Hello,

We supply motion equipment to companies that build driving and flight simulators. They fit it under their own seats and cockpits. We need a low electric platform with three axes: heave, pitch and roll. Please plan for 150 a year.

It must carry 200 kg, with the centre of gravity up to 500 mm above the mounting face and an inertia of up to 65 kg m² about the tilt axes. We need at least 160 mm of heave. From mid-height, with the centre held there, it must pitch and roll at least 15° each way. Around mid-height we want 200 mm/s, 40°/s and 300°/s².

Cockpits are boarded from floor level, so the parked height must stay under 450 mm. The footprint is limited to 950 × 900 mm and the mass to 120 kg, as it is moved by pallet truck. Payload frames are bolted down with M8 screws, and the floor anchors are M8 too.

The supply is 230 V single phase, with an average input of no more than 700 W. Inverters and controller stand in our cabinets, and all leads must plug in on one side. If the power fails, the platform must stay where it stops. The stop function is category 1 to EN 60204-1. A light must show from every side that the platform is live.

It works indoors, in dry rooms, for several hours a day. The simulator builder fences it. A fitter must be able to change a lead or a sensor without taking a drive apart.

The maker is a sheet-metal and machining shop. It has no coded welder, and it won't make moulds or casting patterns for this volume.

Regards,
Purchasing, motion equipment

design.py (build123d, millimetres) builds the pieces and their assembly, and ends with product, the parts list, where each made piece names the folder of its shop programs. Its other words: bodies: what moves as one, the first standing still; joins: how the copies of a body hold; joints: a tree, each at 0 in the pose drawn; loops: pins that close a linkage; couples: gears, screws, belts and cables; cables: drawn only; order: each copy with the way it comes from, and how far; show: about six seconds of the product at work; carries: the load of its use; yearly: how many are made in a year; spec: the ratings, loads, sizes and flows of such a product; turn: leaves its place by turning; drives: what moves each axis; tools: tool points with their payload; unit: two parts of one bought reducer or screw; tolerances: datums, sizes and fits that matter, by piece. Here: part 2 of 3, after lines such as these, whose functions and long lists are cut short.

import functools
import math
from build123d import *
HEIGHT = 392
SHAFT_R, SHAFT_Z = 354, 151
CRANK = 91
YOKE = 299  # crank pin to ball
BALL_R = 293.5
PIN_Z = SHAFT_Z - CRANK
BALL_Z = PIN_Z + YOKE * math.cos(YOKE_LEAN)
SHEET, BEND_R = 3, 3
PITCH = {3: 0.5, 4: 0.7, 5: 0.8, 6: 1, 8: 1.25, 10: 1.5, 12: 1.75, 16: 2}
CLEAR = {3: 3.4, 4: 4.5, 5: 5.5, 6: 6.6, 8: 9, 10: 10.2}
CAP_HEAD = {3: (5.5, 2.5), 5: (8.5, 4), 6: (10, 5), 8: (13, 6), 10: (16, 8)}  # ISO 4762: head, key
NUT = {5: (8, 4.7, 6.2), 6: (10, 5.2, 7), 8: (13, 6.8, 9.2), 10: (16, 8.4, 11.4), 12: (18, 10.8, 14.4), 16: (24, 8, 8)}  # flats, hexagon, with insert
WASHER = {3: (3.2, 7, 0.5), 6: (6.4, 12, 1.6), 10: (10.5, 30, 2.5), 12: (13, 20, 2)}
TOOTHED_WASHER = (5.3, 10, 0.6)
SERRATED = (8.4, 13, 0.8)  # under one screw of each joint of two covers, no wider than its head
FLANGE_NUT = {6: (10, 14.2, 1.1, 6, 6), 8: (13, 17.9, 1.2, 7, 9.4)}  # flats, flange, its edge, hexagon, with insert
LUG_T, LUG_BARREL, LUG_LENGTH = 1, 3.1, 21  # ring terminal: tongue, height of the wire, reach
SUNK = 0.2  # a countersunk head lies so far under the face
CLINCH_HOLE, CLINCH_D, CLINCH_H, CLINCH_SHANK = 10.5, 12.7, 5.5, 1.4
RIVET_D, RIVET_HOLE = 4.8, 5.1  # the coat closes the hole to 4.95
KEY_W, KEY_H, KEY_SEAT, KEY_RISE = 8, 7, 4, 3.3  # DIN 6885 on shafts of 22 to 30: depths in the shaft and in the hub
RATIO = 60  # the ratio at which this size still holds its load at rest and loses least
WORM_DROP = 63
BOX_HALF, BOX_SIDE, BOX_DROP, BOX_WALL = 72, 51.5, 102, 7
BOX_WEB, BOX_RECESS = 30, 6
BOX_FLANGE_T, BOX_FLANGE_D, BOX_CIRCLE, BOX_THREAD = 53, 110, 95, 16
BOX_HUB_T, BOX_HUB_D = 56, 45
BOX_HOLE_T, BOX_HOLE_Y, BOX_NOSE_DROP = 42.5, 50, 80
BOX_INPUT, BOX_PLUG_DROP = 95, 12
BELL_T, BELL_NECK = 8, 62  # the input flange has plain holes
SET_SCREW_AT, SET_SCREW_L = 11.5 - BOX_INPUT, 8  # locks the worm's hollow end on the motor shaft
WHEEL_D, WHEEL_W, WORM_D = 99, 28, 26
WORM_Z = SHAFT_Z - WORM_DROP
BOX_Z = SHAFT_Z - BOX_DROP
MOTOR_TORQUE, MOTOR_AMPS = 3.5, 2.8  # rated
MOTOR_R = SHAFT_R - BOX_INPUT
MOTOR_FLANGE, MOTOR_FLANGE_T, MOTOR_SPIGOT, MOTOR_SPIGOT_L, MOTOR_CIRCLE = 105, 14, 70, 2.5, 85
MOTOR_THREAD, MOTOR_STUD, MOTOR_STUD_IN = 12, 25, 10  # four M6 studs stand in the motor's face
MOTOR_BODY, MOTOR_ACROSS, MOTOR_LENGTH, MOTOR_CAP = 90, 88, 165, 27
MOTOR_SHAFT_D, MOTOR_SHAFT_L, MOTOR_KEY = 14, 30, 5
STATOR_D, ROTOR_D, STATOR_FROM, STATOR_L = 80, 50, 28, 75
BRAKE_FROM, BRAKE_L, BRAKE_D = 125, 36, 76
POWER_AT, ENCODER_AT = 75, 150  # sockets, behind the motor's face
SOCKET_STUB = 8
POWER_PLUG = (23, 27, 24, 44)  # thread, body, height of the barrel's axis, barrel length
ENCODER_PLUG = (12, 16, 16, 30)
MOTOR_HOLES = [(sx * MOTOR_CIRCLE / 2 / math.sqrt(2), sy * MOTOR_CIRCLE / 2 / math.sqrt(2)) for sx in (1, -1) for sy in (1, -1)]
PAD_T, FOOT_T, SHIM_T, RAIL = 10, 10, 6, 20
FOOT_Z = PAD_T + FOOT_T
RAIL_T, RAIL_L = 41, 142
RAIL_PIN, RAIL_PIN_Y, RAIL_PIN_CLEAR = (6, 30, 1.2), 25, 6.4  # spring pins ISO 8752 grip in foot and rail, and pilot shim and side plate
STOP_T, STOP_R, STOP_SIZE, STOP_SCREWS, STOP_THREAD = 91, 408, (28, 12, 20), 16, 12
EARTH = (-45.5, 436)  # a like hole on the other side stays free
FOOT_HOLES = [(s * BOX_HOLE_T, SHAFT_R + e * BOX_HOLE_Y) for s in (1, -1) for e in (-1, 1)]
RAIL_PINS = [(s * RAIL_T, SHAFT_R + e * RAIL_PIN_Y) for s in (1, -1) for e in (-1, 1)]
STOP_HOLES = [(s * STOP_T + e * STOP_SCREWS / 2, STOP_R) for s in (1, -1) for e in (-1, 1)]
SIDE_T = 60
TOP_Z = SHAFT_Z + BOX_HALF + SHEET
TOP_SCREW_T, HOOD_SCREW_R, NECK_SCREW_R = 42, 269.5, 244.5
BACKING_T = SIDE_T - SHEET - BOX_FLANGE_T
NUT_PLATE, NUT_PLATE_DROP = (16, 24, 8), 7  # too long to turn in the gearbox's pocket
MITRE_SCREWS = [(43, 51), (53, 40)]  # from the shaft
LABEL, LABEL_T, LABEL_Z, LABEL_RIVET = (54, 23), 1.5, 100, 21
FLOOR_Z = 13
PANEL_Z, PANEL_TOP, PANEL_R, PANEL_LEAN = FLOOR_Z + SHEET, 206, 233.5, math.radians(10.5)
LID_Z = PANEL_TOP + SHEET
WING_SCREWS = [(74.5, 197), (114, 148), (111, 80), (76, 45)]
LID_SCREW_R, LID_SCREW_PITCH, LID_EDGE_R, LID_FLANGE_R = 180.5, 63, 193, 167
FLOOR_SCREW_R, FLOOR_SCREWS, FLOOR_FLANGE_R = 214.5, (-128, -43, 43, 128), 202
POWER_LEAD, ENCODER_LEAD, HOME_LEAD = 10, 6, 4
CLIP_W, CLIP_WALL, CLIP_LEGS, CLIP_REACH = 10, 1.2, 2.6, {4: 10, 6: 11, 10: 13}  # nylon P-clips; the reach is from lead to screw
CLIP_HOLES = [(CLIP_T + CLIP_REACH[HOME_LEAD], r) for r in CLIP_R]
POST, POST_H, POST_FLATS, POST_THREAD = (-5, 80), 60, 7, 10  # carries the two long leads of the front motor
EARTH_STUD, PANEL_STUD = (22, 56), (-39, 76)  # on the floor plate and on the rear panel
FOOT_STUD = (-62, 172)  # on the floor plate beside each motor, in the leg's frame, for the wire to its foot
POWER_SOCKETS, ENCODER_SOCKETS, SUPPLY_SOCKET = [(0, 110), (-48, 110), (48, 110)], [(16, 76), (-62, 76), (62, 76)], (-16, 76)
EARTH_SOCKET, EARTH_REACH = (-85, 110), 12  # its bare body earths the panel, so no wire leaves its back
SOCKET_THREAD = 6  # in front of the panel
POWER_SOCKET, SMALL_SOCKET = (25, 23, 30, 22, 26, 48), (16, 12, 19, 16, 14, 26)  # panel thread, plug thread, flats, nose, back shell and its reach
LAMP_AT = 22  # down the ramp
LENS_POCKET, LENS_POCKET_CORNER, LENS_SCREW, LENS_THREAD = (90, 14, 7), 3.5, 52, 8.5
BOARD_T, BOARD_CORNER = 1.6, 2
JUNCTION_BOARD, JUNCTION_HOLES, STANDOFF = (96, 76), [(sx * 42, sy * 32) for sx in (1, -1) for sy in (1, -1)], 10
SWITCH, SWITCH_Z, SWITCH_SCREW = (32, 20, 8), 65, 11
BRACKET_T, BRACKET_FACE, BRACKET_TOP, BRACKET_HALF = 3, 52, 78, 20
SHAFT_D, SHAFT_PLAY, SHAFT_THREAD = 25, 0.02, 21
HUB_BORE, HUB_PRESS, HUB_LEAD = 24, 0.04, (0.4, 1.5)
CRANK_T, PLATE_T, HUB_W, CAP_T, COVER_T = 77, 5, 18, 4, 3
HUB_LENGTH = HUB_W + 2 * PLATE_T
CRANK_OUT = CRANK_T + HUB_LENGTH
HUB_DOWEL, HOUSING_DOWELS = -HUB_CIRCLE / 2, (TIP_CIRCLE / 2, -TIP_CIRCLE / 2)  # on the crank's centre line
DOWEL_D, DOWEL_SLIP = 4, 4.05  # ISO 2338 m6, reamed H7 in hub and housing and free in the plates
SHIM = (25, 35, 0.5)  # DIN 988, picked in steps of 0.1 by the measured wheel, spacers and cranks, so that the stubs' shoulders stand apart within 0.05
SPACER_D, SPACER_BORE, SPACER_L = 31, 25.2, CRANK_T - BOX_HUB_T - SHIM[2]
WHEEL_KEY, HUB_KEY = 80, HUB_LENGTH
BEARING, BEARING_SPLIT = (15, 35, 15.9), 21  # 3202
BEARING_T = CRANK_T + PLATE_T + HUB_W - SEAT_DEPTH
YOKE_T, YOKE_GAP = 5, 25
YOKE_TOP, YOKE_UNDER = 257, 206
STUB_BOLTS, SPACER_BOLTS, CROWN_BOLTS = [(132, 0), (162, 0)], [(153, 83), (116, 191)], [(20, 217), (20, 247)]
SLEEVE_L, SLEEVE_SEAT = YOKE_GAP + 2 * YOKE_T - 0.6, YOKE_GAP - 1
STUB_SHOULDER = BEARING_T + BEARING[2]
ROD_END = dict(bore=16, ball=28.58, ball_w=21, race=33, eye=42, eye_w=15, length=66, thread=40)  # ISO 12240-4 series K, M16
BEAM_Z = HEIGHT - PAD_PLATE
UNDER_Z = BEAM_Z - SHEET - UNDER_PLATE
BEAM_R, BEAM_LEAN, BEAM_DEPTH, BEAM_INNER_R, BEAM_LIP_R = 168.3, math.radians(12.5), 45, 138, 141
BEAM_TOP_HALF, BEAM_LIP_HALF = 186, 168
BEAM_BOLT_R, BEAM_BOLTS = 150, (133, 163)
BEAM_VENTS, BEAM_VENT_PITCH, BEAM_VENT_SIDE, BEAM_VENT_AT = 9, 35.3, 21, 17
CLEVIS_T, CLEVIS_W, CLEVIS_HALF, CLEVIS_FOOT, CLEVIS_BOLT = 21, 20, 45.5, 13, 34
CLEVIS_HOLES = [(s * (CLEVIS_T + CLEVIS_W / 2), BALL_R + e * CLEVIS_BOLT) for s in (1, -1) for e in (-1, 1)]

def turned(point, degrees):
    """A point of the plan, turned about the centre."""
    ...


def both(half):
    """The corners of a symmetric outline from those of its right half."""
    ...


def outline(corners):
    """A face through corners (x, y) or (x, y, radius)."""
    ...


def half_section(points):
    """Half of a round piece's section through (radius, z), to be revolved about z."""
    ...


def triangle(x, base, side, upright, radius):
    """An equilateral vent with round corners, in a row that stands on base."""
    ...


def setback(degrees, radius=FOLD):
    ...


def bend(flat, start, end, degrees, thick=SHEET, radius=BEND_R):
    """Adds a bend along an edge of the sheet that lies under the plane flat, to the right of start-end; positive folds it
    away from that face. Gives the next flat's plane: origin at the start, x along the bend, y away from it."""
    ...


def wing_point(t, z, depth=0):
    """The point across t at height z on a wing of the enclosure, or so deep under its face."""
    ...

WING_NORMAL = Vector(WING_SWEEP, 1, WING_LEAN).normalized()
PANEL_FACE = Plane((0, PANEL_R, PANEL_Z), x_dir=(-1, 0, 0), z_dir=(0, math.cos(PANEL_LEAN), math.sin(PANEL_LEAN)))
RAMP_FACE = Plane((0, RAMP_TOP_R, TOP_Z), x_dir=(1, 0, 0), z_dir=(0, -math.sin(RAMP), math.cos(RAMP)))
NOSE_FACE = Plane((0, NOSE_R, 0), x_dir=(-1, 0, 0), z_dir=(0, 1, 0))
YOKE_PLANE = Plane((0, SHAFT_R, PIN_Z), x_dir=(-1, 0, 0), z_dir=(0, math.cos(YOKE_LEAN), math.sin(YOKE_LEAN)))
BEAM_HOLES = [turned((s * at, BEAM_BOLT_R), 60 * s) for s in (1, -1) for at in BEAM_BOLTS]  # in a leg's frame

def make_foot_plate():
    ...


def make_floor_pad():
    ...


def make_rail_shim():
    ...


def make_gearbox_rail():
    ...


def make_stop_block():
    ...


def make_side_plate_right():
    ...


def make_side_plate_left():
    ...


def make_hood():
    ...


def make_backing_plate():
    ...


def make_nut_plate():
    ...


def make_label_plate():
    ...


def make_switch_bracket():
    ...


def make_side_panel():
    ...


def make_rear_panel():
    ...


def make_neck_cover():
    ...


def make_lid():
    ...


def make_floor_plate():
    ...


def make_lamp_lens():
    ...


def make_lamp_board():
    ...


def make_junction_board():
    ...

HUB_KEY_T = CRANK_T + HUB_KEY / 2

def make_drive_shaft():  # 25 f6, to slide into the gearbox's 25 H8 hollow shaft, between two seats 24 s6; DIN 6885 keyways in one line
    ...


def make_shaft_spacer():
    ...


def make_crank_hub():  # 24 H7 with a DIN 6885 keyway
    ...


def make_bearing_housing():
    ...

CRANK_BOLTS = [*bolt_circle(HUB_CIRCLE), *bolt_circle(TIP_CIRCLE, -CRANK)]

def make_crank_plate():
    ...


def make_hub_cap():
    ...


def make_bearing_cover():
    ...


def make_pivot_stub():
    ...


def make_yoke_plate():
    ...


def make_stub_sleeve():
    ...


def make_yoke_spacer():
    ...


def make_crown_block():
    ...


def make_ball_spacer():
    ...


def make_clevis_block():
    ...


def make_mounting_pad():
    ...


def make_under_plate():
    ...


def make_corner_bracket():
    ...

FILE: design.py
def make_top_beam():
    lean = math.degrees(BEAM_LEAN)
    crest = BEAM_R - setback(90 + lean)
    with BuildPart() as beam:
        with BuildSketch():
            add(outline(both([(BEAM_TOP_HALF, BEAM_INNER_R, 2), (BEAM_TOP_HALF, crest)])))
            with Locations(*both([(at, BEAM_BOLT_R) for at in BEAM_BOLTS])):
                Circle(CLEAR[6] / 2, mode=Mode.SUBTRACT)
        extrude(amount=-SHEET)
        web = bend(Plane.XY, (-BEAM_TOP_HALF, crest), (BEAM_TOP_HALF, crest), 90 + lean)
        web = web.shift_origin(web.origin + Vector(BEAM_TOP_HALF, 0, 0))
        deep = BEAM_DEPTH / math.cos(BEAM_LEAN) - setback(90 + lean) - setback(90 - lean)
        with BuildSketch(web):
            add(outline(both([(BEAM_TOP_HALF + 1, 0), (BEAM_LIP_HALF + 6, deep)])))
            for k in range(BEAM_VENTS):
                add(triangle((k - BEAM_VENTS // 2) * BEAM_VENT_PITCH, BEAM_VENT_AT - 7, BEAM_VENT_SIDE, k % 2 == 1, 2), mode=Mode.SUBTRACT)
        extrude(amount=-SHEET)
        lip = bend(web, (-BEAM_LIP_HALF, deep), (BEAM_LIP_HALF, deep), 90 - lean)
        with BuildSketch(lip):
            reach = lip.origin.Y - BEAM_LIP_R
            add(outline([(0, 0), (2 * BEAM_LIP_HALF, 0), (2 * BEAM_LIP_HALF, reach, 2), (0, reach, 2)]))
        extrude(amount=-SHEET)
    return beam.part


# ================================================================ bought: gearbox, about its output axis, x along the shaft
WORM_AXIS = Pos(0, 0, -WORM_DROP) * Rot(-90, 0, 0)  # z along the worm, away from the motor
OUTPUT_AXIS = Location(Plane.YZ)
WHEEL_BEARING, WHEEL_BEARING_T = (45, 75, 16), 24  # 6009
WHEEL_SEAL, WHEEL_SEAL_T = (45, 65, 10), 42
INPUT_BEARING, INPUT_BEARING_AT = (35, 62, 14), -68  # 6007
INPUT_SEAL, INPUT_SEAL_AT = (35, 52, 7), -80
END_BEARING, END_BEARING_AT = (25, 52, 15), 42  # 6205
RUNNING, LIP_BITE = 0.05, 0.4


def make_gearbox_case():
    inside = BOX_HALF - BOX_WALL
    with BuildPart() as case:
        with BuildSketch(Plane.YZ):
            add(outline(both([(BOX_HALF, -BOX_DROP, 4), (BOX_HALF, BOX_HALF, 5)])))
        extrude(amount=BOX_SIDE, both=True)
        for s in (1, -1):
            with BuildSketch(Plane.YZ.offset(s * BOX_WEB)):
                add(outline(both([(inside, BOX_WALL - BOX_DROP), (inside, inside)])))
            extrude(amount=s * BOX_SIDE, mode=Mode.SUBTRACT)
        with Locations(OUTPUT_AXIS):
            Cylinder(BOX_FLANGE_D / 2, 2 * BOX_FLANGE_T)
        with Locations(WORM_AXIS):
            Cylinder(34, 2 * inside)
            with Locations((0, 0, -BOX_HALF)):
                Cylinder(BELL_NECK / 2, BOX_INPUT - BOX_HALF, align=(Align.CENTER, Align.CENTER, Align.MAX))
        with BuildSketch(Plane(WORM_AXIS).offset(-BOX_INPUT)):
            Circle(MOTOR_FLANGE / 2)
            with Locations(*MOTOR_HOLES):
                Circle(CLEAR[6] / 2, mode=Mode.SUBTRACT)
        extrude(amount=BELL_T)
        with Locations((0, BOX_HALF, 0)):
            Box(2 * BOX_WEB, 2 * BOX_RECESS, 4 * BOX_DROP, mode=Mode.SUBTRACT)
        # rooms for wheel and worm, with the seats of their bearings and seals
        seat = WHEEL_BEARING_T + WHEEL_BEARING[2]
        half = [(WHEEL_D / 2 + 3, WHEEL_BEARING_T - 2), (WHEEL_BEARING[1] / 2, WHEEL_BEARING_T - 2), (WHEEL_BEARING[1] / 2, seat), (WHEEL_SEAL[1] / 2, seat), (WHEEL_SEAL[1] / 2, BOX_FLANGE_T), (0, BOX_FLANGE_T)]
        revolve(OUTPUT_AXIS * half_section([*half, *[(r, -z) for r, z in reversed(half)]]), Axis.X, mode=Mode.SUBTRACT)
        far = INPUT_BEARING_AT + INPUT_BEARING[2]
        revolve(WORM_AXIS * half_section([(0, -BOX_INPUT), (MOTOR_SPIGOT / 2, -BOX_INPUT), (MOTOR_SPIGOT / 2, 3 - BOX_INPUT), (INPUT_SEAL[1] / 2, 3 - BOX_INPUT), (INPUT_SEAL[1] / 2, INPUT_BEARING_AT),
                                          (INPUT_BEARING[1] / 2, INPUT_BEARING_AT), (INPUT_BEARING[1] / 2, far), (22, far), (22, END_BEARING_AT), (END_BEARING[1] / 2, END_BEARING_AT),
                                          (END_BEARING[1] / 2, BOX_HALF), (0, BOX_HALF)]), Axis((0, 0, -WORM_DROP), (0, 1, 0)), mode=Mode.SUBTRACT)
        for s in (1, -1):
            with Locations(Plane.YZ.offset(s * BOX_FLANGE_T)), PolarLocations(BOX_CIRCLE / 2, 4):
                Hole(8 / 2, BOX_THREAD)
            with Locations(*[(s * BOX_HOLE_T, e * BOX_HOLE_Y, -BOX_DROP) for e in (1, -1)], Pos(s * BOX_HOLE_T, BOX_HALF, -BOX_NOSE_DROP) * Rot(90, 0, 0)):
                Hole(CLEAR[8] / 2, BOX_WALL)
        with Locations(Pos(0, BOX_HALF - BOX_RECESS, -BOX_PLUG_DROP) * Rot(90, 0, 0)):
            Hole(16 / 2, 18)
        with Locations((0, SET_SCREW_AT, BELL_NECK / 2 - WORM_DROP)):
            Hole(6 / 2, BELL_NECK / 4)
    return case.part


def make_oil_plug():
    with BuildPart() as plug:
        revolve(half_section([(0, -10), (8, -10), (8, 0), (12, 0), (12, 3), (10, 5), (0, 5)]), Axis.Z)
        with BuildSketch(Plane.XY.offset(5)):
            RegularPolygon(4, 6, major_radius=False)
        extrude(amount=-6, mode=Mode.SUBTRACT)
    return plug.part


def make_worm_wheel():
    half = [(WHEEL_D / 2, WHEEL_W / 2), (28, WHEEL_W / 2), (28, WHEEL_BEARING_T - RUNNING), (BOX_HUB_D / 2, WHEEL_BEARING_T - RUNNING), (BOX_HUB_D / 2, BOX_HUB_T), (SHAFT_D / 2, BOX_HUB_T)]
    with BuildPart() as wheel:
        revolve(half_section([*half, *[(r, -z) for r, z in reversed(half)]]), Axis.Z)
        Box(KEY_W, SHAFT_D / 2 + KEY_RISE, 2 * BOX_HUB_T, align=(Align.CENTER, Align.MIN, Align.CENTER), mode=Mode.SUBTRACT)
    return wheel.part


def make_worm():
    mouth, floor, far = 3 - BOX_INPUT, MOTOR_SHAFT_L + 2 - BOX_INPUT, END_BEARING_AT + END_BEARING[2]
    with BuildPart() as worm:
        revolve(half_section([(MOTOR_SHAFT_D / 2, mouth), (INPUT_BEARING[0] / 2, mouth), (INPUT_BEARING[0] / 2, floor + 15), (WORM_D / 2, floor + 20), (WORM_D / 2, 34), (15, 36), (15, END_BEARING_AT - RUNNING),
                              (END_BEARING[0] / 2, END_BEARING_AT - RUNNING), (END_BEARING[0] / 2, far), (0, far), (0, floor), (MOTOR_SHAFT_D / 2, floor)]), Axis.Z)
        with Locations((0, 0, mouth)):
            Box(MOTOR_KEY, MOTOR_SHAFT_D / 2 + 2.3, floor - mouth, align=(Align.CENTER, Align.MIN, Align.MIN), mode=Mode.SUBTRACT)
        with Locations(Pos(0, -INPUT_BEARING[0] / 2, SET_SCREW_AT) * Rot(90, 0, 0)):
            Hole(5 / 2, INPUT_BEARING[0] / 2)
    return worm.part


def make_ring(bore, outside, width):
    with BuildPart() as ring:
        Cylinder(outside / 2, width, align=(Align.CENTER, Align.CENTER, Align.MIN))
        Hole(bore / 2)
    return ring.part


def make_unit_bearing(bore, outside, width):
    a, b, step = bore / 2 + RUNNING / 2, outside / 2, (outside - bore) / 7
    half = [(a, 0), (a + step, 0), (a + step, 1), (b - step, 1), (b - step, 0), (b, 0)]
    with BuildPart() as bearing:
        revolve(half_section([*half, *[(r, width - z) for r, z in reversed(half)]]), Axis.Z)
    return bearing.part


def make_lip_seal(bore, outside, width):
    a, b = bore / 2, outside / 2
    with BuildPart() as seal:
        revolve(half_section([(b, 0), (b, width), (a + 1.5, width), (a - LIP_BITE, 2.5), (a + 1.5, 1), (a + 2.5, 1), (a + 3, width - 2), (b - 2, width - 2), (b - 2, 0)]), Axis.Z)
    return seal.part


def make_sealing_cap():
    with BuildPart() as cap:
        Cylinder(END_BEARING[1] / 2, 7, align=(Align.CENTER, Align.CENTER, Align.MIN))
        Hole(END_BEARING[1] / 2 - 2, 5)
    return cap.part


# ================================================================ bought: servo motor, its face at z = 0, the shaft along +z, the sockets toward +y
FRONT_BEARING, FRONT_BEARING_AT = (20, 47, 14), -20  # 6204
REAR_BEARING, REAR_BEARING_AT = (15, 35, 11), -121  # 6202


def motor_section():
    corner = MOTOR_ACROSS / math.sqrt(2) - MOTOR_BODY / 2
    return outline([turned(p, 90 * k) for k in range(4) for p in ((MOTOR_BODY / 2, -corner), (MOTOR_BODY / 2, corner))])


def make_motor_housing():
    with BuildPart() as housing:
        Cylinder(MOTOR_FLANGE / 2, MOTOR_FLANGE_T, align=(Align.CENTER, Align.CENTER, Align.MAX))
        extrude(motor_section(), -MOTOR_LENGTH)
        with Locations(*MOTOR_HOLES):
            Hole(6 / 2, MOTOR_THREAD)  # M6
        Cylinder(MOTOR_SPIGOT / 2 - 0.01, MOTOR_SPIGOT_L, align=(Align.CENTER, Align.CENTER, Align.MIN))
        front, rear = FRONT_BEARING_AT + FRONT_BEARING[2], REAR_BEARING_AT + REAR_BEARING[2]
        revolve(half_section([(0, MOTOR_SPIGOT_L), (12, MOTOR_SPIGOT_L), (12, front), (FRONT_BEARING[1] / 2, front), (FRONT_BEARING[1] / 2, FRONT_BEARING_AT), (STATOR_D / 2, FRONT_BEARING_AT), (STATOR_D / 2, rear),
                              (REAR_BEARING[1] / 2, rear), (REAR_BEARING[1] / 2, REAR_BEARING_AT), (10, REAR_BEARING_AT), (10, -BRAKE_FROM), (STATOR_D / 2, -BRAKE_FROM),
                              (STATOR_D / 2, -MOTOR_LENGTH), (0, -MOTOR_LENGTH)]), Axis.Z, mode=Mode.SUBTRACT)
        for at, plug in ((POWER_AT, POWER_PLUG), (ENCODER_AT, ENCODER_PLUG)):
            with Locations(Pos(0, MOTOR_BODY / 2, -at) * Rot(-90, 0, 0)):
                Cylinder(plug[0] / 2, SOCKET_STUB, align=(Align.CENTER, Align.CENTER, Align.MIN))
    return housing.part


def make_motor_rotor():
    shaft, front, rear = MOTOR_SHAFT_D / 2, FRONT_BEARING_AT - RUNNING, REAR_BEARING_AT + REAR_BEARING[2] + RUNNING
    with BuildPart() as rotor:
        revolve(half_section([(0, MOTOR_SHAFT_L), (shaft - 1, MOTOR_SHAFT_L), (shaft, MOTOR_SHAFT_L - 1), (shaft, 0), (FRONT_BEARING[0] / 2, 0), (FRONT_BEARING[0] / 2, front), (13, front), (13, -STATOR_FROM),
                              (ROTOR_D / 2, -STATOR_FROM), (ROTOR_D / 2, -STATOR_FROM - STATOR_L), (10, -STATOR_FROM - STATOR_L), (10, rear), (REAR_BEARING[0] / 2, rear),
                              (REAR_BEARING[0] / 2, -MOTOR_LENGTH), (4.5, -MOTOR_LENGTH), (4.5, -MOTOR_LENGTH - 18), (0, -MOTOR_LENGTH - 18)]), Axis.Z)
        with BuildSketch(Plane((0, 0, 16), x_dir=(0, 0, 1), z_dir=(0, -1, 0))):
            SlotOverall(22, MOTOR_KEY)  # its key, 5 x 5
        extrude(amount=MOTOR_SHAFT_D / 2 + 2)
    return rotor.part


def make_motor_end_cap():
    with BuildPart() as cap:
        extrude(motor_section(), -MOTOR_CAP)
        chamfer(cap.edges().group_by(Axis.Z)[0], 3)
        with Locations((0, 0, -3)):
            Cylinder(24, MOTOR_CAP - 6, align=(Align.CENTER, Align.CENTER, Align.MAX), mode=Mode.SUBTRACT)
        Hole(8, 3)
    return cap.part


def make_angled_plug(thread, body, high, length):
    """Stands on its socket at z = 0; the lead leaves along +y."""
    with BuildPart() as plug:
        Cylinder(body / 2, high + body / 2, align=(Align.CENTER, Align.CENTER, Align.MIN))
        with BuildSketch(Plane((0, 0, high), z_dir=(0, 1, 0))):
            Circle(body / 2 - 2)
        extrude(amount=length)
        Hole(thread / 2, SOCKET_STUB)
    return plug.part


def make_panel_socket(thread, plug, flats, nose, shell, reach):
    """Goes in from behind the panel, whose face is z = 0. Its back is closed, and grips the lead's sheath."""
    collar, grip = -SHEET - 4, shell / 2 - 3
    with BuildPart() as socket:
        revolve(half_section([(0, -reach), (grip - 1.5, -reach), (grip, 1.5 - reach), (grip, -0.75 * reach), (shell / 2, -0.75 * reach), (shell / 2, collar), (thread / 2, collar),
                              (thread / 2, SOCKET_THREAD), (plug / 2, SOCKET_THREAD), (plug / 2, nose), (plug / 2 - 1.5, nose), (plug / 2 - 1.5, SOCKET_THREAD), (0, SOCKET_THREAD)]), Axis.Z)
        with BuildSketch(Plane.XY.offset(collar)):
            RegularPolygon(flats / 2, 6, major_radius=False)
        extrude(amount=-collar - SHEET)
    return socket.part


def make_hexagon(d, flats, high):
    with BuildPart() as nut:
        with BuildSketch():
            RegularPolygon(flats / 2, 6, major_radius=False)
            Circle(d / 2, mode=Mode.SUBTRACT)
        extrude(amount=high)
    return nut.part


def make_home_switch():
    with BuildPart() as switch:
        with BuildSketch():
            RectangleRounded(*SWITCH[:2], 1.5)
        extrude(amount=SWITCH[2])
        with Locations(*[(e * SWITCH_SCREW, 0, SWITCH[2]) for e in (1, -1)]):
            CounterBoreHole(CLEAR[3] / 2, 3, 3.2)
    return switch.part


# ================================================================ bought: joints and fasteners
def make_pivot_bearing_inner():
    return make_ring(BEARING[0], BEARING_SPLIT, BEARING[2])


def make_pivot_bearing_outer():
    return make_ring(BEARING_SPLIT + 0.1, BEARING[1], BEARING[2])


def make_rod_end():
    eye, length, stud = ROD_END["eye"] / 2, ROD_END["length"], ROD_END["bore"] / 2
    with BuildPart() as body:
        with Locations(Rot(0, 90, 0)):
            Cylinder(eye, ROD_END["eye_w"])
        chamfer(body.edges().filter_by(GeomType.CIRCLE), 1)
        with BuildSketch(Plane.YZ):
            add(outline(both([(stud, -eye - 7), (eye - 4.5, -11)])))
        extrude(amount=ROD_END["eye_w"] / 2 - 1, both=True)
        revolve(half_section([(0, -eye), (stud - 1, -eye), (stud, ROD_END["thread"] - length), (stud, 1.5 - length), (stud - 1.5, -length), (0, -length)]), Axis.Z)
        with Locations(Rot(0, 90, 0)):
            Hole(ROD_END["race"] / 2)
    return body.part


def make_rod_end_race():
    with BuildPart() as race:
        with Locations(Rot(0, 90, 0)):
            Cylinder(ROD_END["race"] / 2, ROD_END["eye_w"])
        Sphere(ROD_END["ball"] / 2 + 0.03, mode=Mode.SUBTRACT)
    return race.part


def make_rod_end_ball():
    with BuildPart() as ball:
        Sphere(ROD_END["ball"] / 2)
        Box(ROD_END["eye"], ROD_END["eye"], ROD_END["ball_w"], mode=Mode.INTERSECT)
        Hole(ROD_END["bore"] / 2)
    return ball.part


def make_wheel_key():
    with BuildPart() as key:
        with BuildSketch():
            SlotOverall(WHEEL_KEY, KEY_W)
        extrude(amount=KEY_H)
    return key.part


def make_hub_key():
    with BuildPart() as key:
        Box(HUB_KEY, KEY_W, KEY_H, align=(Align.CENTER, Align.CENTER, Align.MIN))
    return key.part


def make_dowel(length):
    with BuildPart() as dowel:
        Cylinder(DOWEL_D / 2, length, align=(Align.CENTER, Align.CENTER, Align.MIN))
        chamfer(dowel.edges().filter_by(GeomType.CIRCLE), 0.4)
    return dowel.part


def make_spring_pin():
    d, length, wall = RAIL_PIN
    with BuildPart() as pin:
        with Locations((0, 0, -length / 2)):
            Cylinder(d / 2, length)
            chamfer(pin.edges().filter_by(GeomType.CIRCLE), 1.3, wall / 2)
            Cylinder(d / 2 - wall, length, mode=Mode.SUBTRACT)
        with Locations((0, -d / 2, -length / 2)):
            Box(0.72, d, length, mode=Mode.SUBTRACT)
    return pin.part


def make_set_screw(d, length):
    with BuildPart() as screw:
        Cylinder(d / 2, length, align=(Align.CENTER, Align.CENTER, Align.MAX))
        chamfer(screw.edges().group_by(Axis.Z)[0], 0.15 * d)
        with BuildSketch():
            RegularPolygon(d / 4, 6, major_radius=False)
        extrude(amount=-0.6 * d, mode=Mode.SUBTRACT)
    return screw.part


@functools.cache
def make_cap_screw(d, length):
    (head, key), tip = CAP_HEAD[d], min(0.6, 0.12 * d)
    with BuildPart() as screw:
        revolve(half_section([(0, -length), (d / 2 - tip, -length), (d / 2, tip - length), (d / 2, 0), (head / 2, 0), (head / 2, 0.9 * d), (head / 2 - 0.09 * d, d), (0, d)]), Axis.Z)
        with BuildSketch(Plane.XY.offset(d)):
            RegularPolygon(key / 2, 6, major_radius=False)
        extrude(amount=-0.55 * d, mode=Mode.SUBTRACT)
    return screw.part


def make_countersunk_screw(d, length):
    with BuildPart() as screw:
        revolve(half_section([(0, -length), (0.4 * d, -length), (d / 2, 0.1 * d - length), (d / 2, -0.62 * d), (1.12 * d, 0), (0, 0)]), Axis.Z)
        with BuildSketch():
            RegularPolygon({6: 4, 8: 5}[d] / 2, 6, major_radius=False)
        extrude(amount=-0.44 * d, mode=Mode.SUBTRACT)
    return screw.part


def make_button_screw(length):  # M4, with a collar
    with BuildPart() as screw:
        with BuildSketch(Plane.XZ):
            with BuildLine():
                Polyline((1.6, 2.2), (0, 2.2), (0, -length), (1.55, -length), (2, 0.45 - length), (2, 0), (4.7, 0), (4.7, 0.8), (3.6, 0.8))
                RadiusArc((3.6, 0.8), (1.6, 2.2), -4)
            make_face()
        revolve(axis=Axis.Z)
        with BuildSketch(Plane.XY.offset(2.2)):
            RegularPolygon(2.5 / 2, 6, major_radius=False)
        extrude(amount=-1.5, mode=Mode.SUBTRACT)
    return screw.part


def make_nut(d):
    return make_hexagon(d, *NUT[d][:2])


def make_lock_nut(d):
    flats, hexagon, high = NUT[d]
    with BuildPart() as nut:
        add(make_nut(d))
        revolve(half_section([(d / 2, hexagon), (0.47 * flats, hexagon), (0.47 * flats, (hexagon + high) / 2), (0.4 * flats, high), (d / 2, high)]), Axis.Z)
    return nut.part


def make_flange_nut(d):
    flats, flange, edge, hexagon, high = FLANGE_NUT[d]
    with BuildPart() as nut:
        add(make_hexagon(d, flats, hexagon))
        revolve(half_section([(d / 2, 0), (flange / 2, 0), (flange / 2, edge), (0.47 * flats, 2 * edge), (0.47 * flats, high - 1), (0.4 * flats, high), (d / 2, high)]), Axis.Z)
    return nut.part


def make_post():
    up = (Align.CENTER, Align.CENTER, Align.MIN)
    with BuildPart() as post:
        Cylinder(0.59 * POST_FLATS, POST_H, align=up)
        chamfer(post.edges().filter_by(GeomType.CIRCLE), 0.08 * POST_FLATS)
        with BuildSketch():
            RegularPolygon(POST_FLATS / 2, 6, major_radius=False, rotation=30)
        extrude(amount=POST_H, mode=Mode.INTERSECT)
        with Locations((0, 0, 0), (0, 0, POST_H - POST_THREAD)):
            Cylinder(4 / 2, POST_THREAD, align=up, mode=Mode.SUBTRACT)  # M4
    return post.part


def make_washer(d):
    return make_ring(*WASHER[d])


def make_clinch_nut():
    with BuildPart() as nut:
        revolve(half_section([(4, -CLINCH_SHANK), (CLINCH_HOLE / 2, -CLINCH_SHANK), (CLINCH_HOLE / 2, 0), (CLINCH_D / 2, 0), (CLINCH_D / 2, CLINCH_H), (4, CLINCH_H)]), Axis.Z)
    return nut.part


def make_blind_rivet(grip):
    r = RIVET_D / 2
    with BuildPart() as rivet:
        revolve(half_section([(0, 1), (1.4, 1), (1.4, 2), (3.4, 1.6), (5, 0.7), (5, 0), (r, 0), (r, -grip), (3.5, -grip - 1), (3.5, -grip - 2.5), (r, -grip - RIVET_D), (0, -grip - RIVET_D)]), Axis.Z)
    return rivet.part

def make_cable_clip(d):
    """Drawn closed. The screw stands at the origin; the lead runs along y, toward -x from it."""
    reach, loop, knee = CLIP_REACH[d], (d + CLIP_WALL) / 2, 1 + CLIP_WALL / 2
    middle, upper = loop + CLIP_WALL / 2, CLIP_LEGS - CLIP_WALL / 2
    fall = math.degrees(math.asin((middle - upper - knee) / (loop + knee)))
    foot = turned((loop + knee, 0), fall)[0] - reach
    with BuildPart() as clip:
        with BuildLine(Plane.XZ) as band:
            Line((CLIP_W / 2, CLIP_WALL / 2), (-reach, CLIP_WALL / 2))
            CenterArc((-reach, middle), loop, -90, -270 - fall)
            CenterArc((foot, upper + knee), knee, 180 - fall, 90 + fall)
            Line((foot, upper), (CLIP_W / 2, upper))
        with BuildSketch(Plane((CLIP_W / 2, 0, CLIP_WALL / 2), x_dir=(0, 1, 0), z_dir=(-1, 0, 0))):
            Rectangle(CLIP_W, CLIP_WALL)
        sweep(path=band.line)
        Hole(4.4 / 2)
        fillet(clip.edges().filter_by(Axis.Z).group_by(Axis.X)[-1], 0.4 * CLIP_W)
    return clip.part


def make_earth_lug():
    with BuildPart() as lug:
        with BuildSketch():
            Circle(5)
            Rectangle(10, 5, align=(Align.MIN, Align.CENTER))
            Circle(5.3 / 2, mode=Mode.SUBTRACT)
        extrude(amount=LUG_T)
        with BuildSketch(Plane.YZ.offset(LUG_LENGTH)), Locations((0, LUG_BARREL)):
            Circle(3)
            Circle(1.8, mode=Mode.SUBTRACT)
        extrude(amount=-12)
    return lug.part


# ================================================================ where the copies stand
SIDES = (1, -1)
FLIP = Rot(180, 0, 0)


def leg(k):
    return Rot(0, 0, 180 + 120 * k)


def bay(k):
    """The room between two legs; bay 0 is at the rear."""
    return Rot(0, 0, 120 * k)


def across(s, t, r=SHAFT_R, z=SHAFT_Z):
    """On side s of a leg, with z pointing out along the shaft and y up."""
    return Location(Plane((s * t, r, z), x_dir=(0, s, 0), z_dir=(s, 0, 0)))


def flat_across(s, t, thick):
    """A flat piece from t outward on side s, with x away from the centre on both sides."""
    return Pos(t if s > 0 else -t - thick, SHAFT_R, SHAFT_Z) * OUTPUT_AXIS


def on_wing(s, at, depth):
    point, normal = wing_point(*at) - WING_NORMAL * depth, WING_NORMAL
    return Location(Plane((s * point.X, point.Y, point.Z), z_dir=(s * normal.X, normal.Y, normal.Z)))


def on_panel(x, v, out=0):
    return Location(PANEL_FACE) * Pos(x, v, out)


GEARBOX = Pos(0, SHAFT_R, SHAFT_Z)
MOTOR = GEARBOX * WORM_AXIS * Pos(0, 0, -BOX_INPUT) * Rot(0, 0, 180)
YOKE_AT = Location(YOKE_PLANE)
CROWN_AT = YOKE_AT * Pos(0, YOKE_TOP, 0) * Rot(-90, 0, 0)
LAMP = Location(RAMP_FACE) * Pos(0, -LAMP_AT, 0)
SWITCH_AT = across(1, BRACKET_FACE, z=SWITCH_Z)
YOKE_BOLTS = [*both(STUB_BOLTS), *both([*SPACER_BOLTS, *CROWN_BOLTS])]
YOKE_FACE = YOKE_GAP / 2 + YOKE_T
CLEVIS_OUT = CLEVIS_T + CLEVIS_W
LID_SCREWS = [(e * LID_SCREW_PITCH, LID_SCREW_R) for e in (-1, 0, 1)]
TOP_SCREWS = [(s * TOP_SCREW_T, r) for s in SIDES for r in (HOOD_SCREW_R, NECK_SCREW_R)]

IN_LEG = {  # the copies of one leg; where there are two sides, the right one comes first
    "Foot plate": [Pos(0, 0, PAD_T)],
    "Floor pad": [Pos(), Pos(0, 0, PAD_T) * Rot(0, 180, 0)],
    "Rail shim": [Pos(s * RAIL_T, SHAFT_R, FOOT_Z) * Rot(0, 0, 90 - 90 * s) for s in SIDES],
    "Gearbox rail": [Pos(s * RAIL_T, SHAFT_R, BOX_Z - RAIL) * Rot(0, 0, 90 - 90 * s) for s in SIDES],
    "Rail pin": [Pos(*at, PAD_T + 1 + RAIL_PIN[1]) * Rot(0, 0, 90) for at in RAIL_PINS],
    "Foot bolt": [Pos(*at, PAD_T + SUNK) * FLIP for at in FOOT_HOLES],
    "Foot nut": [Pos(t, r, BOX_Z + BOX_WALL + BRACKET_T * (t > 0 and r < SHAFT_R)) for t, r in FOOT_HOLES],
    "Stop block": [Pos(s * STOP_T, STOP_R, FOOT_Z) for s in SIDES],
    "Stop screw, thread lock": [Pos(*at, PAD_T + SUNK) * FLIP for at in STOP_HOLES],
    "Earth lug": [Pos(*EARTH, FOOT_Z)],
    "Earth lock washer": [Pos(*EARTH, FOOT_Z + LUG_T)],
    "Earth screw": [Pos(*EARTH, FOOT_Z + LUG_T + TOOTHED_WASHER[2])],
    "Gearbox case": [GEARBOX],
    "Worm wheel": [GEARBOX * OUTPUT_AXIS],
    "Worm": [GEARBOX * WORM_AXIS],
    "Worm set screw, thread lock": [GEARBOX * Pos(0, SET_SCREW_AT, MOTOR_SHAFT_D / 2 + SET_SCREW_L - WORM_DROP)],
    "Wheel bearing": [across(s, WHEEL_BEARING_T) for s in SIDES],
    "Wheel shaft seal": [across(s, WHEEL_SEAL_T) for s in SIDES],
    "Worm input bearing": [GEARBOX * WORM_AXIS * Pos(0, 0, INPUT_BEARING_AT)],
    "Worm shaft seal": [GEARBOX * WORM_AXIS * Pos(0, 0, INPUT_SEAL_AT + INPUT_SEAL[2]) * FLIP],
    "Worm end bearing": [GEARBOX * WORM_AXIS * Pos(0, 0, END_BEARING_AT)],
    "Sealing cap": [GEARBOX * WORM_AXIS * Pos(0, 0, END_BEARING_AT + END_BEARING[2] + 1)],
    "Oil plug": [GEARBOX * Pos(0, BOX_HALF - BOX_RECESS, -BOX_PLUG_DROP) * Rot(-90, 0, 0)],
    "Motor housing": [MOTOR],
    "Motor stator": [MOTOR * Pos(0, 0, -STATOR_FROM - STATOR_L)],
    "Motor rotor": [MOTOR],
    "Motor front bearing": [MOTOR * Pos(0, 0, FRONT_BEARING_AT)],
    "Motor rear bearing": [MOTOR * Pos(0, 0, REAR_BEARING_AT)],
    "Motor brake": [MOTOR * Pos(0, 0, -BRAKE_FROM - BRAKE_L)],
    "Motor encoder": [MOTOR * Pos(0, 0, -MOTOR_LENGTH - 21)],
    "Motor end cap": [MOTOR * Pos(0, 0, -MOTOR_LENGTH)],
    "Motor screw, thread lock": [MOTOR * Pos(*at, MOTOR_STUD - MOTOR_STUD_IN) for at in MOTOR_HOLES],
    "Motor nut": [MOTOR * Pos(*at, BELL_T) for at in MOTOR_HOLES],
    "Switch bracket": [Pos(0, SHAFT_R, BOX_Z + BOX_WALL)],
    "Home switch": [SWITCH_AT],
    "Switch screw, thread lock": [SWITCH_AT * Pos(e * SWITCH_SCREW, 0, SWITCH[2] - 3.2) for e in SIDES],
    "Side plate right": [Pos()],
    "Side plate left": [Pos()],
    "Ear nut": [on_wing(s, at, 2 * SHEET) * FLIP for s in SIDES for at in WING_SCREWS],
    "Tab nut": [Pos(*at, TOP_Z - 2 * SHEET) * FLIP for at in TOP_SCREWS],
    "Nose screw, thread lock": [Location(NOSE_FACE) * Pos(-s * BOX_HOLE_T, SHAFT_Z - BOX_NOSE_DROP) for s in SIDES],
    "Nut plate": [Location(NOSE_FACE) * Pos(-s * BOX_HOLE_T, SHAFT_Z - BOX_NOSE_DROP, -SHEET - BOX_WALL - NUT_PLATE[2]) for s in SIDES],
    "Hood": [Pos()],
    "Backing plate": [flat_across(s, BOX_FLANGE_T, BACKING_T) for s in SIDES],
    "Mitre screw, thread lock": [across(s, SIDE_T, SHAFT_R + r, SHAFT_Z + z) for s in SIDES for r, z in MITRE_SCREWS],
    "Label plate": [Location(NOSE_FACE) * Pos(0, LABEL_Z)],
    "Label rivet": [Location(NOSE_FACE) * Pos(s * LABEL_RIVET, LABEL_Z, LABEL_T) for s in SIDES],
    "Flap screw, thread lock": [across(s, SIDE_T, SHAFT_R + r, SHAFT_Z + z) for s in SIDES for r, z in ((BOX_CIRCLE / 2, 0), (0, BOX_CIRCLE / 2))],
    "Hood bonding washer": [Pos(TOP_SCREW_T, HOOD_SCREW_R, TOP_Z)],
    "Hood screw, thread lock": [Pos(s * TOP_SCREW_T, HOOD_SCREW_R, TOP_Z + SERRATED[2] * (s > 0)) for s in SIDES],
    "Wing bonding washer": [on_wing(s, WING_SCREWS[-1], 0) for s in SIDES],
    "Wing screw, thread lock": [on_wing(s, at, -SERRATED[2] * (at == WING_SCREWS[-1])) for s in SIDES for at in WING_SCREWS],
    "Cable clip": [Pos(*at, PANEL_Z) for at in CLIP_HOLES],
    "Clip screw, thread lock": [Pos(*at, PANEL_Z + CLIP_LEGS) for at in CLIP_HOLES],
    "Neck cover": [Pos()],
    "Neck bonding washer": [Pos(TOP_SCREW_T, NECK_SCREW_R, TOP_Z)],
    "Neck screw, thread lock": [Pos(s * TOP_SCREW_T, NECK_SCREW_R, TOP_Z + SERRATED[2] * (s > 0)) for s in SIDES],
    "Lamp lens": [LAMP],
    "Lamp board": [LAMP * Pos(0, 0, -SHEET - BOARD_T)],
    "Lamp spring washer": [LAMP * Pos(s * LENS_SCREW, 0, -SHEET - BOARD_T) * FLIP for s in SIDES],
    "Lamp screw": [LAMP * Pos(s * LENS_SCREW, 0, -SHEET - BOARD_T - WASHER[3][2]) * FLIP for s in SIDES],
    "Drive shaft": [GEARBOX * OUTPUT_AXIS],
    "Wheel key": [GEARBOX * Pos(0, 0, SHAFT_D / 2 - KEY_SEAT)],
    "Hub key": [GEARBOX * Pos(s * HUB_KEY_T, 0, HUB_BORE / 2 - KEY_SEAT) for s in SIDES],
    "Shaft shim": [across(s, BOX_HUB_T) for s in SIDES],
    "Shaft spacer": [across(s, CRANK_T - SPACER_L) for s in SIDES],
    "Crank hub": [across(s, CRANK_T) * Rot(0, 0, 90) for s in SIDES],
    "Crank plate": [flat_across(s, t, PLATE_T) for s in SIDES for t in (CRANK_T, CRANK_OUT - PLATE_T)],
    "Hub dowel": [across(s, CRANK_T, z=SHAFT_Z + HUB_DOWEL) for s in SIDES],
    "Housing dowel": [across(s, CRANK_T, z=PIN_Z + y) for s in SIDES for y in HOUSING_DOWELS],
    "Bearing housing": [across(s, CRANK_T + PLATE_T, z=PIN_Z) for s in SIDES],
    "Pivot bearing outer": [across(s, BEARING_T, z=PIN_Z) for s in SIDES],
    "Hub cap": [across(s, CRANK_OUT) for s in SIDES],
    "Bearing cover": [across(s, CRANK_OUT, z=PIN_Z) for s in SIDES],
    "Crank screw": [across(s, CRANK_OUT + (CAP_T if y > -CRANK / 2 else COVER_T)) * Pos(x, y) for s in SIDES for x, y in CRANK_BOLTS],
    "Crank nut": [across(s, CRANK_T) * Pos(*at) * FLIP for s in SIDES for at in CRANK_BOLTS],
    "Shaft screw, thread lock": [across(s, CRANK_OUT + CAP_T) for s in SIDES],
    "Pivot bearing inner": [across(s, BEARING_T, z=PIN_Z) for s in SIDES],
    "Pivot stub": [YOKE_AT * Location(Plane((-s * STUB_SHOULDER, 0, 0), x_dir=(0, 0, 1), z_dir=(-s, 0, 0))) for s in SIDES],
    "Pivot washer": [across(s, BEARING_T, z=PIN_Z) * FLIP for s in SIDES],
    "Pivot nut": [across(s, BEARING_T - WASHER[12][2], z=PIN_Z) * FLIP for s in SIDES],
    "Yoke plate": [YOKE_AT * Pos(0, 0, z) for z in (YOKE_GAP / 2, -YOKE_FACE)],
    "Stub sleeve": [YOKE_AT * Pos(-s * t, v, -SLEEVE_L / 2) for s in SIDES for t, v in STUB_BOLTS],
    "Yoke spacer": [YOKE_AT * Pos(*at, -YOKE_GAP / 2) for at in both(SPACER_BOLTS)],
    "Crown block": [CROWN_AT],
    "Yoke screw": [YOKE_AT * Pos(*at, YOKE_FACE + WASHER[6][2]) for at in YOKE_BOLTS],
    "Yoke washer": [YOKE_AT * Pos(*at, z) for z in (YOKE_FACE, -YOKE_FACE - WASHER[6][2]) for at in YOKE_BOLTS],
    "Yoke nut": [YOKE_AT * Pos(*at, -YOKE_FACE - WASHER[6][2]) * FLIP for at in YOKE_BOLTS],
    "Rod end": [CROWN_AT * Pos(0, 0, YOKE - YOKE_TOP)],
    "Rod end race": [CROWN_AT * Pos(0, 0, YOKE - YOKE_TOP)],
    "Rod end nut": [CROWN_AT],
    "Rod end ball": [across(1, 0, BALL_R, BALL_Z)],
    "Ball spacer": [across(s, ROD_END["ball_w"] / 2, BALL_R, BALL_Z) for s in SIDES],
    "Ball washer": [across(s, CLEVIS_OUT, BALL_R, BALL_Z) for s in SIDES],
    "Ball bolt": [across(1, CLEVIS_OUT + WASHER[10][2], BALL_R, BALL_Z)],
    "Ball nut": [across(-1, CLEVIS_OUT + WASHER[10][2], BALL_R, BALL_Z)],
    "Clevis block": [across(s, CLEVIS_T, BALL_R, BALL_Z) for s in SIDES],
    "Under plate": [Pos(0, 0, UNDER_Z)],
    "Corner bracket": [Pos(0, 0, BEAM_Z)],
    "Mounting pad": [Pos(0, 0, HEIGHT)],
    "Clevis bolt": [Pos(*at, HEIGHT - SUNK) for at in CLEVIS_HOLES],
    "Clevis nut": [Pos(*at, UNDER_Z - CLEVIS_FOOT) * FLIP for at in CLEVIS_HOLES],
    "Beam bolt": [Pos(*at, HEIGHT - SUNK) for at in BEAM_HOLES],
    "Beam nut": [Pos(*at, UNDER_Z) * FLIP for at in BEAM_HOLES],
}
IN_BAY = {
    "Lid nut": [Pos(*at, PANEL_TOP - SHEET) * FLIP for at in LID_SCREWS],
    "Lid bonding washer": [Pos(0, LID_SCREW_R, LID_Z)],
    "Lid screw, thread lock": [Pos(x, r, LID_Z + SERRATED[2] * (x == 0)) for x, r in LID_SCREWS],
    "Floor nut": [Pos(x, FLOOR_SCREW_R, PANEL_Z + SHEET) for x in FLOOR_SCREWS],
    "Floor screw, thread lock": [Pos(x, FLOOR_SCREW_R, FLOOR_Z) * FLIP for x in FLOOR_SCREWS],
    "Top beam": [Pos(0, 0, BEAM_Z)],
}


def plug_place(k, at, heading):
    """An angled plug on motor k, swivelled so that its lead leaves so many degrees to the left of the rear."""
    return Pos((leg(k) * Pos(0, MOTOR_R - at, WORM_Z + MOTOR_BODY / 2)).position) * Rot(0, 0, heading)


POWER_PLUGS = [plug_place(k, POWER_AT, heading) for k, heading in enumerate((-20, 85, -85))]
ENCODER_PLUGS = [plug_place(k, ENCODER_AT, heading) for k, heading in enumerate((10, 60, -60))]
SMALL_SOCKETS = [*ENCODER_SOCKETS, SUPPLY_SOCKET, EARTH_SOCKET]
JUNCTION_Z = PANEL_Z + STANDOFF
STUDS = [Pos(*EARTH_STUD, PANEL_Z), on_panel(*PANEL_STUD, -SHEET) * FLIP, *[leg(k) * Pos(*FOOT_STUD, PANEL_Z) for k in range(3)]]  # z points into the enclosure
STUD_LUGS = [stud * Pos(0, 0, TOOTHED_WASHER[2]) * Rot(0, 0, 90) for stud in STUDS]
POST_TOP = Pos(*POST, PANEL_Z + POST_H)
POWER_CLIP, ENCODER_CLIP = POST_TOP * Rot(0, 0, 180), POST_TOP * Pos(0, 0, CLIP_LEGS)


def placed(name, piece):
    """The copies of a piece on all three legs, or in all three bays."""
    frame, places = (leg, IN_LEG[name]) if name in IN_LEG else (bay, IN_BAY[name])
    return [piece.moved(frame(k) * place) for k in range(3) for place in places]


if __name__ == "__main__":
    assembly = Compound(children=[
        *placed("Foot plate", make_foot_plate()),  # Foot plate
        *placed("Floor pad", make_floor_pad()),  # Floor pad
        *placed("Rail shim", make_rail_shim()),  # Rail shim
        *placed("Gearbox rail", make_gearbox_rail()),  # Gearbox rail
        *placed("Rail pin", make_spring_pin()),  # Rail pin
        *placed("Foot bolt", make_countersunk_screw(8, 60)),  # Foot bolt
        *placed("Foot nut", make_flange_nut(8)),  # Foot nut
        *placed("Stop block", make_stop_block()),  # Stop block
        *placed("Stop screw, thread lock", make_countersunk_screw(6, 20)),  # Stop screw, thread lock
        *placed("Earth lug", make_earth_lug()),  # Earth lug
        *placed("Earth lock washer", make_ring(*TOOTHED_WASHER)),  # Earth lock washer
        *placed("Earth screw", make_cap_screw(5, 10)),  # Earth screw
        *placed("Gearbox case", make_gearbox_case()),  # Gearbox case
        *placed("Worm wheel", make_worm_wheel()),  # Worm wheel
        *placed("Worm", make_worm()),  # Worm
        *placed("Worm set screw, thread lock", make_set_screw(5, SET_SCREW_L)),  # Worm set screw, thread lock
        *placed("Wheel bearing", make_unit_bearing(*WHEEL_BEARING)),  # Wheel bearing
        *placed("Wheel shaft seal", make_lip_seal(*WHEEL_SEAL)),  # Wheel shaft seal
        *placed("Worm input bearing", make_unit_bearing(*INPUT_BEARING)),  # Worm input bearing
        *placed("Worm shaft seal", make_lip_seal(*INPUT_SEAL)),  # Worm shaft seal
        *placed("Worm end bearing", make_unit_bearing(*END_BEARING)),  # Worm end bearing
        *placed("Sealing cap", make_sealing_cap()),  # Sealing cap
        *placed("Oil plug", make_oil_plug()),  # Oil plug
        *placed("Motor housing", make_motor_housing()),  # Motor housing
        *placed("Motor stator", make_ring(ROTOR_D + 1, STATOR_D, STATOR_L)),  # Motor stator
        *placed("Motor rotor", make_motor_rotor()),  # Motor rotor
        *placed("Motor front bearing", make_unit_bearing(*FRONT_BEARING)),  # Motor front bearing
        *placed("Motor rear bearing", make_unit_bearing(*REAR_BEARING)),  # Motor rear bearing
        *placed("Motor brake", make_ring(REAR_BEARING[0] + 0.2, BRAKE_D, BRAKE_L)),  # Motor brake
        *placed("Motor encoder", make_ring(9.2, 44, 18)),  # Motor encoder
        *placed("Motor end cap", make_motor_end_cap()),  # Motor end cap
        *placed("Motor screw, thread lock", make_set_screw(6, MOTOR_STUD)),  # Motor screw, thread lock
        *placed("Motor nut", make_flange_nut(6)),  # Motor nut
        *[place * make_angled_plug(*POWER_PLUG) for place in POWER_PLUGS],  # Power plug
        *[place * make_angled_plug(*ENCODER_PLUG) for place in ENCODER_PLUGS],  # Encoder plug
        *placed("Switch bracket", make_switch_bracket()),  # Switch bracket
        *placed("Home switch", make_home_switch()),  # Home switch
        *placed("Switch screw, thread lock", make_cap_screw(3, 8)),  # Switch screw, thread lock
        *placed("Side plate right", make_side_plate_right()),  # Side plate right
        *placed("Side plate left", make_side_plate_left()),  # Side plate left
        *placed("Ear nut", make_clinch_nut()),  # Ear nut
        *placed("Tab nut", make_clinch_nut()),  # Tab nut
        *placed("Nose screw, thread lock", make_cap_screw(8, 20)),  # Nose screw, thread lock
        *placed("Nut plate", make_nut_plate()),  # Nut plate
        *placed("Hood", make_hood()),  # Hood
        *placed("Backing plate", make_backing_plate()),  # Backing plate
        *placed("Mitre screw, thread lock", make_button_screw(8)),  # Mitre screw, thread lock
        *placed("Label plate", make_label_plate()),  # Label plate
        *placed("Label rivet", make_blind_rivet(SHEET + LABEL_T)),  # Label rivet
        *placed("Flap screw, thread lock", make_cap_screw(8, 20)),  # Flap screw, thread lock
        *placed("Hood bonding washer", make_ring(*SERRATED)),  # Hood bonding washer
        *placed("Hood screw, thread lock", make_cap_screw(8, 16)),  # Hood screw, thread lock
        bay(0) * make_rear_panel(),  # Rear panel-1
        *[bay(k) * make_side_panel() for k in (1, 2)],  # Side panel
        *placed("Wing bonding washer", make_ring(*SERRATED)),  # Wing bonding washer
        *placed("Wing screw, thread lock", make_cap_screw(8, 16)),  # Wing screw, thread lock
        *placed("Lid nut", make_clinch_nut()),  # Lid nut
        *placed("Floor nut", make_clinch_nut()),  # Floor nut
        *[on_panel(*at) * make_panel_socket(*POWER_SOCKET) for at in POWER_SOCKETS],  # Power socket
        *[on_panel(*at) * make_hexagon(POWER_SOCKET[0], POWER_SOCKET[2], 4) for at in POWER_SOCKETS],  # Power socket nut
        *[on_panel(*at) * make_panel_socket(*SMALL_SOCKET) for at in ENCODER_SOCKETS],  # Signal socket
        on_panel(*SUPPLY_SOCKET) * make_panel_socket(*SMALL_SOCKET),  # Supply socket-1
        on_panel(*EARTH_SOCKET) * make_panel_socket(*SMALL_SOCKET[:-1], EARTH_REACH),  # Earth socket-1
        *[on_panel(*at) * make_hexagon(SMALL_SOCKET[0], SMALL_SOCKET[2], 3) for at in SMALL_SOCKETS],  # Signal socket nut
        Pos(0, 0, FLOOR_Z) * make_floor_plate(),  # Floor plate-1
        *placed("Floor screw, thread lock", make_cap_screw(8, 16)),  # Floor screw, thread lock
        *placed("Cable clip", make_cable_clip(HOME_LEAD)),  # Cable clip
        *placed("Clip screw, thread lock", make_button_screw(8)),  # Clip screw, thread lock
        Pos(*POST, PANEL_Z) * make_post(),  # Cable post-1
        POWER_CLIP * make_cable_clip(POWER_LEAD),  # Power lead clip-1
        ENCODER_CLIP * make_cable_clip(ENCODER_LEAD),  # Encoder lead clip-1
        *[place * make_button_screw(12) for place in (Pos(*POST, FLOOR_Z) * FLIP, ENCODER_CLIP * Pos(0, 0, CLIP_LEGS))],  # Post screw, thread lock
        *[stud * Pos(0, 0, -SHEET) * FLIP * make_cap_screw(5, 16) for stud in STUDS],  # Earth stud
        *[stud * make_ring(*TOOTHED_WASHER) for stud in STUDS],  # Earth stud lock washer
        *[lug * make_earth_lug() for lug in STUD_LUGS],  # Earth stud lug
        *[lug * Pos(0, 0, LUG_T) * make_lock_nut(5) for lug in STUD_LUGS],  # Earth stud nut
        *[Pos(*at, PANEL_Z) * make_hexagon(3, 5.5, STANDOFF) for at in JUNCTION_HOLES],  # Standoff
        *[Pos(*at, FLOOR_Z) * FLIP * make_cap_screw(3, 8) for at in JUNCTION_HOLES],  # Standoff screw, thread lock
        Pos(0, 0, JUNCTION_Z) * make_junction_board(),  # Junction board-1
        *[Pos(*at, JUNCTION_Z + BOARD_T) * make_cap_screw(3, 6) for at in JUNCTION_HOLES],  # Board screw, thread lock
        *placed("Neck cover", make_neck_cover()),  # Neck cover
        *placed("Neck bonding washer", make_ring(*SERRATED)),  # Neck bonding washer
        *placed("Neck screw, thread lock", make_cap_screw(8, 16)),  # Neck screw, thread lock
        *placed("Lamp lens", make_lamp_lens()),  # Lamp lens
        *placed("Lamp board", make_lamp_board()),  # Lamp board
        *placed("Lamp spring washer", make_washer(3)),  # Lamp spring washer
        *placed("Lamp screw", make_cap_screw(3, 12)),  # Lamp screw
        leg(0) * Pos(0, 0, PANEL_TOP) * make_lid(),  # Lid-1
        *placed("Lid bonding washer", make_ring(*SERRATED)),  # Lid bonding washer
        *placed("Lid screw, thread lock", make_cap_screw(8, 16)),  # Lid screw, thread lock
        *placed("Drive shaft", make_drive_shaft()),  # Drive shaft
        *placed("Wheel key", make_wheel_key()),  # Wheel key
        *placed("Hub key", make_hub_key()),  # Hub key
        *placed("Shaft shim", make_ring(*SHIM)),  # Shaft shim
        *placed("Shaft spacer", make_shaft_spacer()),  # Shaft spacer
        *placed("Crank hub", make_crank_hub()),  # Crank hub
        *placed("Crank plate", make_crank_plate()),  # Crank plate
        *placed("Hub dowel", make_dowel(HUB_LENGTH)),  # Hub dowel
        *placed("Housing dowel", make_dowel(HUB_LENGTH)),  # Housing dowel
        *placed("Bearing housing", make_bearing_housing()),  # Bearing housing
        *placed("Pivot bearing outer", make_pivot_bearing_outer()),  # Pivot bearing outer
        *placed("Hub cap", make_hub_cap()),  # Hub cap
        *placed("Bearing cover", make_bearing_cover()),  # Bearing cover
        *placed("Crank screw", make_cap_screw(5, 40)),  # Crank screw
        *placed("Crank nut", make_lock_nut(5)),  # Crank nut
        *placed("Shaft screw, thread lock", make_cap_screw(8, 20)),  # Shaft screw, thread lock
        *placed("Pivot bearing inner", make_pivot_bearing_inner()),  # Pivot bearing inner
        *placed("Pivot stub", make_pivot_stub()),  # Pivot stub
        *placed("Pivot washer", make_washer(12)),  # Pivot washer
        *placed("Pivot nut", make_lock_nut(12)),  # Pivot nut
        *placed("Yoke plate", make_yoke_plate()),  # Yoke plate
        *placed("Stub sleeve", make_stub_sleeve()),  # Stub sleeve
        *placed("Yoke spacer", make_yoke_spacer()),  # Yoke spacer
        *placed("Crown block", make_crown_block()),  # Crown block
        *placed("Yoke screw", make_cap_screw(6, 50)),  # Yoke screw
        *placed("Yoke washer", make_washer(6)),  # Yoke washer
        *placed("Yoke nut", make_lock_nut(6)),  # Yoke nut
        *placed("Rod end", make_rod_end()),  # Rod end
        *placed("Rod end race", make_rod_end_race()),  # Rod end race
        *placed("Rod end nut", make_nut(16)),  # Rod end nut
        *placed("Rod end ball", make_rod_end_ball()),  # Rod end ball
        *placed("Ball spacer", make_ball_spacer()),  # Ball spacer
        *placed("Ball washer", make_washer(10)),  # Ball washer
        *placed("Ball bolt", make_cap_screw(10, 100)),  # Ball bolt
        *placed("Ball nut", make_lock_nut(10)),  # Ball nut
        *placed("Clevis block", make_clevis_block()),  # Clevis block
        *placed("Under plate", make_under_plate()),  # Under plate
        *placed("Corner bracket", make_corner_bracket()),  # Corner bracket
        *placed("Top beam", make_top_beam()),  # Top beam
        *placed("Mounting pad", make_mounting_pad()),  # Mounting pad
        *placed("Clevis bolt", make_countersunk_screw(8, 40)),  # Clevis bolt
        *placed("Clevis nut", make_lock_nut(8)),  # Clevis nut
        *placed("Beam bolt", make_countersunk_screw(6, 25)),  # Beam bolt
        *placed("Beam nut", make_lock_nut(6)),  # Beam nut
    ])


# ================================================================ the product
LEGS = range(3)
OUT, IN, UP, DOWN = (0, 1, 0), (0, -1, 0), (0, 0, 1), (0, 0, -1)
BLACK, BLACKENED, BRIGHT = "#2c2e30 paint", "blackened steel", "stainless steel"
STEEL, THIN_STEEL, SHAFT_STEEL, PIN_STEEL = "mild steel S235", "steel DC01", "steel C45", "alloy steel 42CrMo4"


def copies(k, *names, side=0):
    """The names of those pieces' copies on leg (or in bay) k; side 1 or -1 takes only the right or the left ones."""
    found = []
    for name in names:
        count = len(IN_LEG.get(name) or IN_BAY[name])
        own = [f"{name}-{k * count + i + 1}" for i in range(count)]
        found += {0: own, 1: own[:count // 2], -1: own[count // 2:]}[side]
    return found


def everywhere(*names):
    return [copy for k in LEGS for copy in copies(k, *names)]


def numbered(name, count):
    return [f"{name}-{i + 1}" for i in range(count)]


def spot(place, point=(0, 0, 0)):
    return [round(v, 3) for v in (place * Pos(*point)).position]


def way(place, direction):
    return [round(v, 6) for v in Plane(place).from_local_coords(tuple(direction)) - place.position]


def put(names, place=None, direction=None, travel=30):
    return {"put": names} if place is None else {"put": names, "from": way(place, direction), "travel": travel}


def put_round(names, place, *moves):
    """Goes in round a corner: the moves lead from its place outward."""
    return {"put": names, "path": [way(place, move) for move in moves]}


def thread(d, start, end, male=False, pitch=None):
    return {"male": male, "d": d, "pitch": pitch or PITCH[d], "from": list(start), "to": list(end)}


def made(material, finish, *names):
    return {name: {"folder": name.lower().replace(" ", "_"), "material": material, "finish": finish} for name in names}


def standard(bought, *names):
    return {name: {"bought": bought, "finish": BRIGHT} for name in names}


def part(bought, material, finish, grams, *threads):
    return {"bought": bought, "material": material, "finish": finish, "grams": grams, **({"threads": list(threads)} if threads else {})}


WORM_GEARBOX = f"worm gearbox size 63, ratio {RATIO}, 130 N m at 1400 rpm, short peaks to twice that, hollow shaft 25, input IEC 71 B14"
SERVO = f"AC servo motor 230 V 550 W 1500 rpm {MOTOR_TORQUE} N m at {MOTOR_AMPS} A, peak 12 N m at 9.6 A, face IEC 71 B14, with thermal protector, 17-bit encoder and 24 V holding brake 2 N m"
PIVOT_BEARING = "double-row angular contact ball bearing 3202-2RS, 15 x 35 x 15.9"
BALL_JOINT = "rod end ISO 12240-4 K 16, male M16, steel on bronze, 23 kN"
TOOTHED = part("toothed lock washer DIN 6798 A M5", "spring steel", "zinc steel", 0.3)
CLINCH_NUT = part("self-clinching nut M8, knurled ring, hole 10.5", "steel", "zinc steel", 4, thread(8, (0, 0, CLINCH_H), (0, 0, -CLINCH_SHANK)))
GEARBOX_PARTS = ["Gearbox case", "Worm wheel", "Worm", "Wheel bearing", "Wheel shaft seal", "Worm input bearing", "Worm shaft seal", "Worm end bearing", "Sealing cap", "Oil plug"]
MOTOR_PARTS = ["Motor housing", "Motor stator", "Motor rotor", "Motor front bearing", "Motor rear bearing", "Motor brake", "Motor encoder", "Motor end cap"]
POWER_INLET = "panel socket M23, 6 poles, 630 V 20 A, rear mount, closed back shell with cable gland, IP67, settable coding, with lock nut M25 x 1.5"
ENCODER_INLET = "panel socket M12 A, 8 poles, female, 30 V 2 A, rear mount, moulded lead, with lock nut M16 x 1.5"
SUPPLY_INLET = "panel socket M12 B, 5 poles, male, 60 V 4 A, rear mount, moulded lead, with lock nut M16 x 1.5"
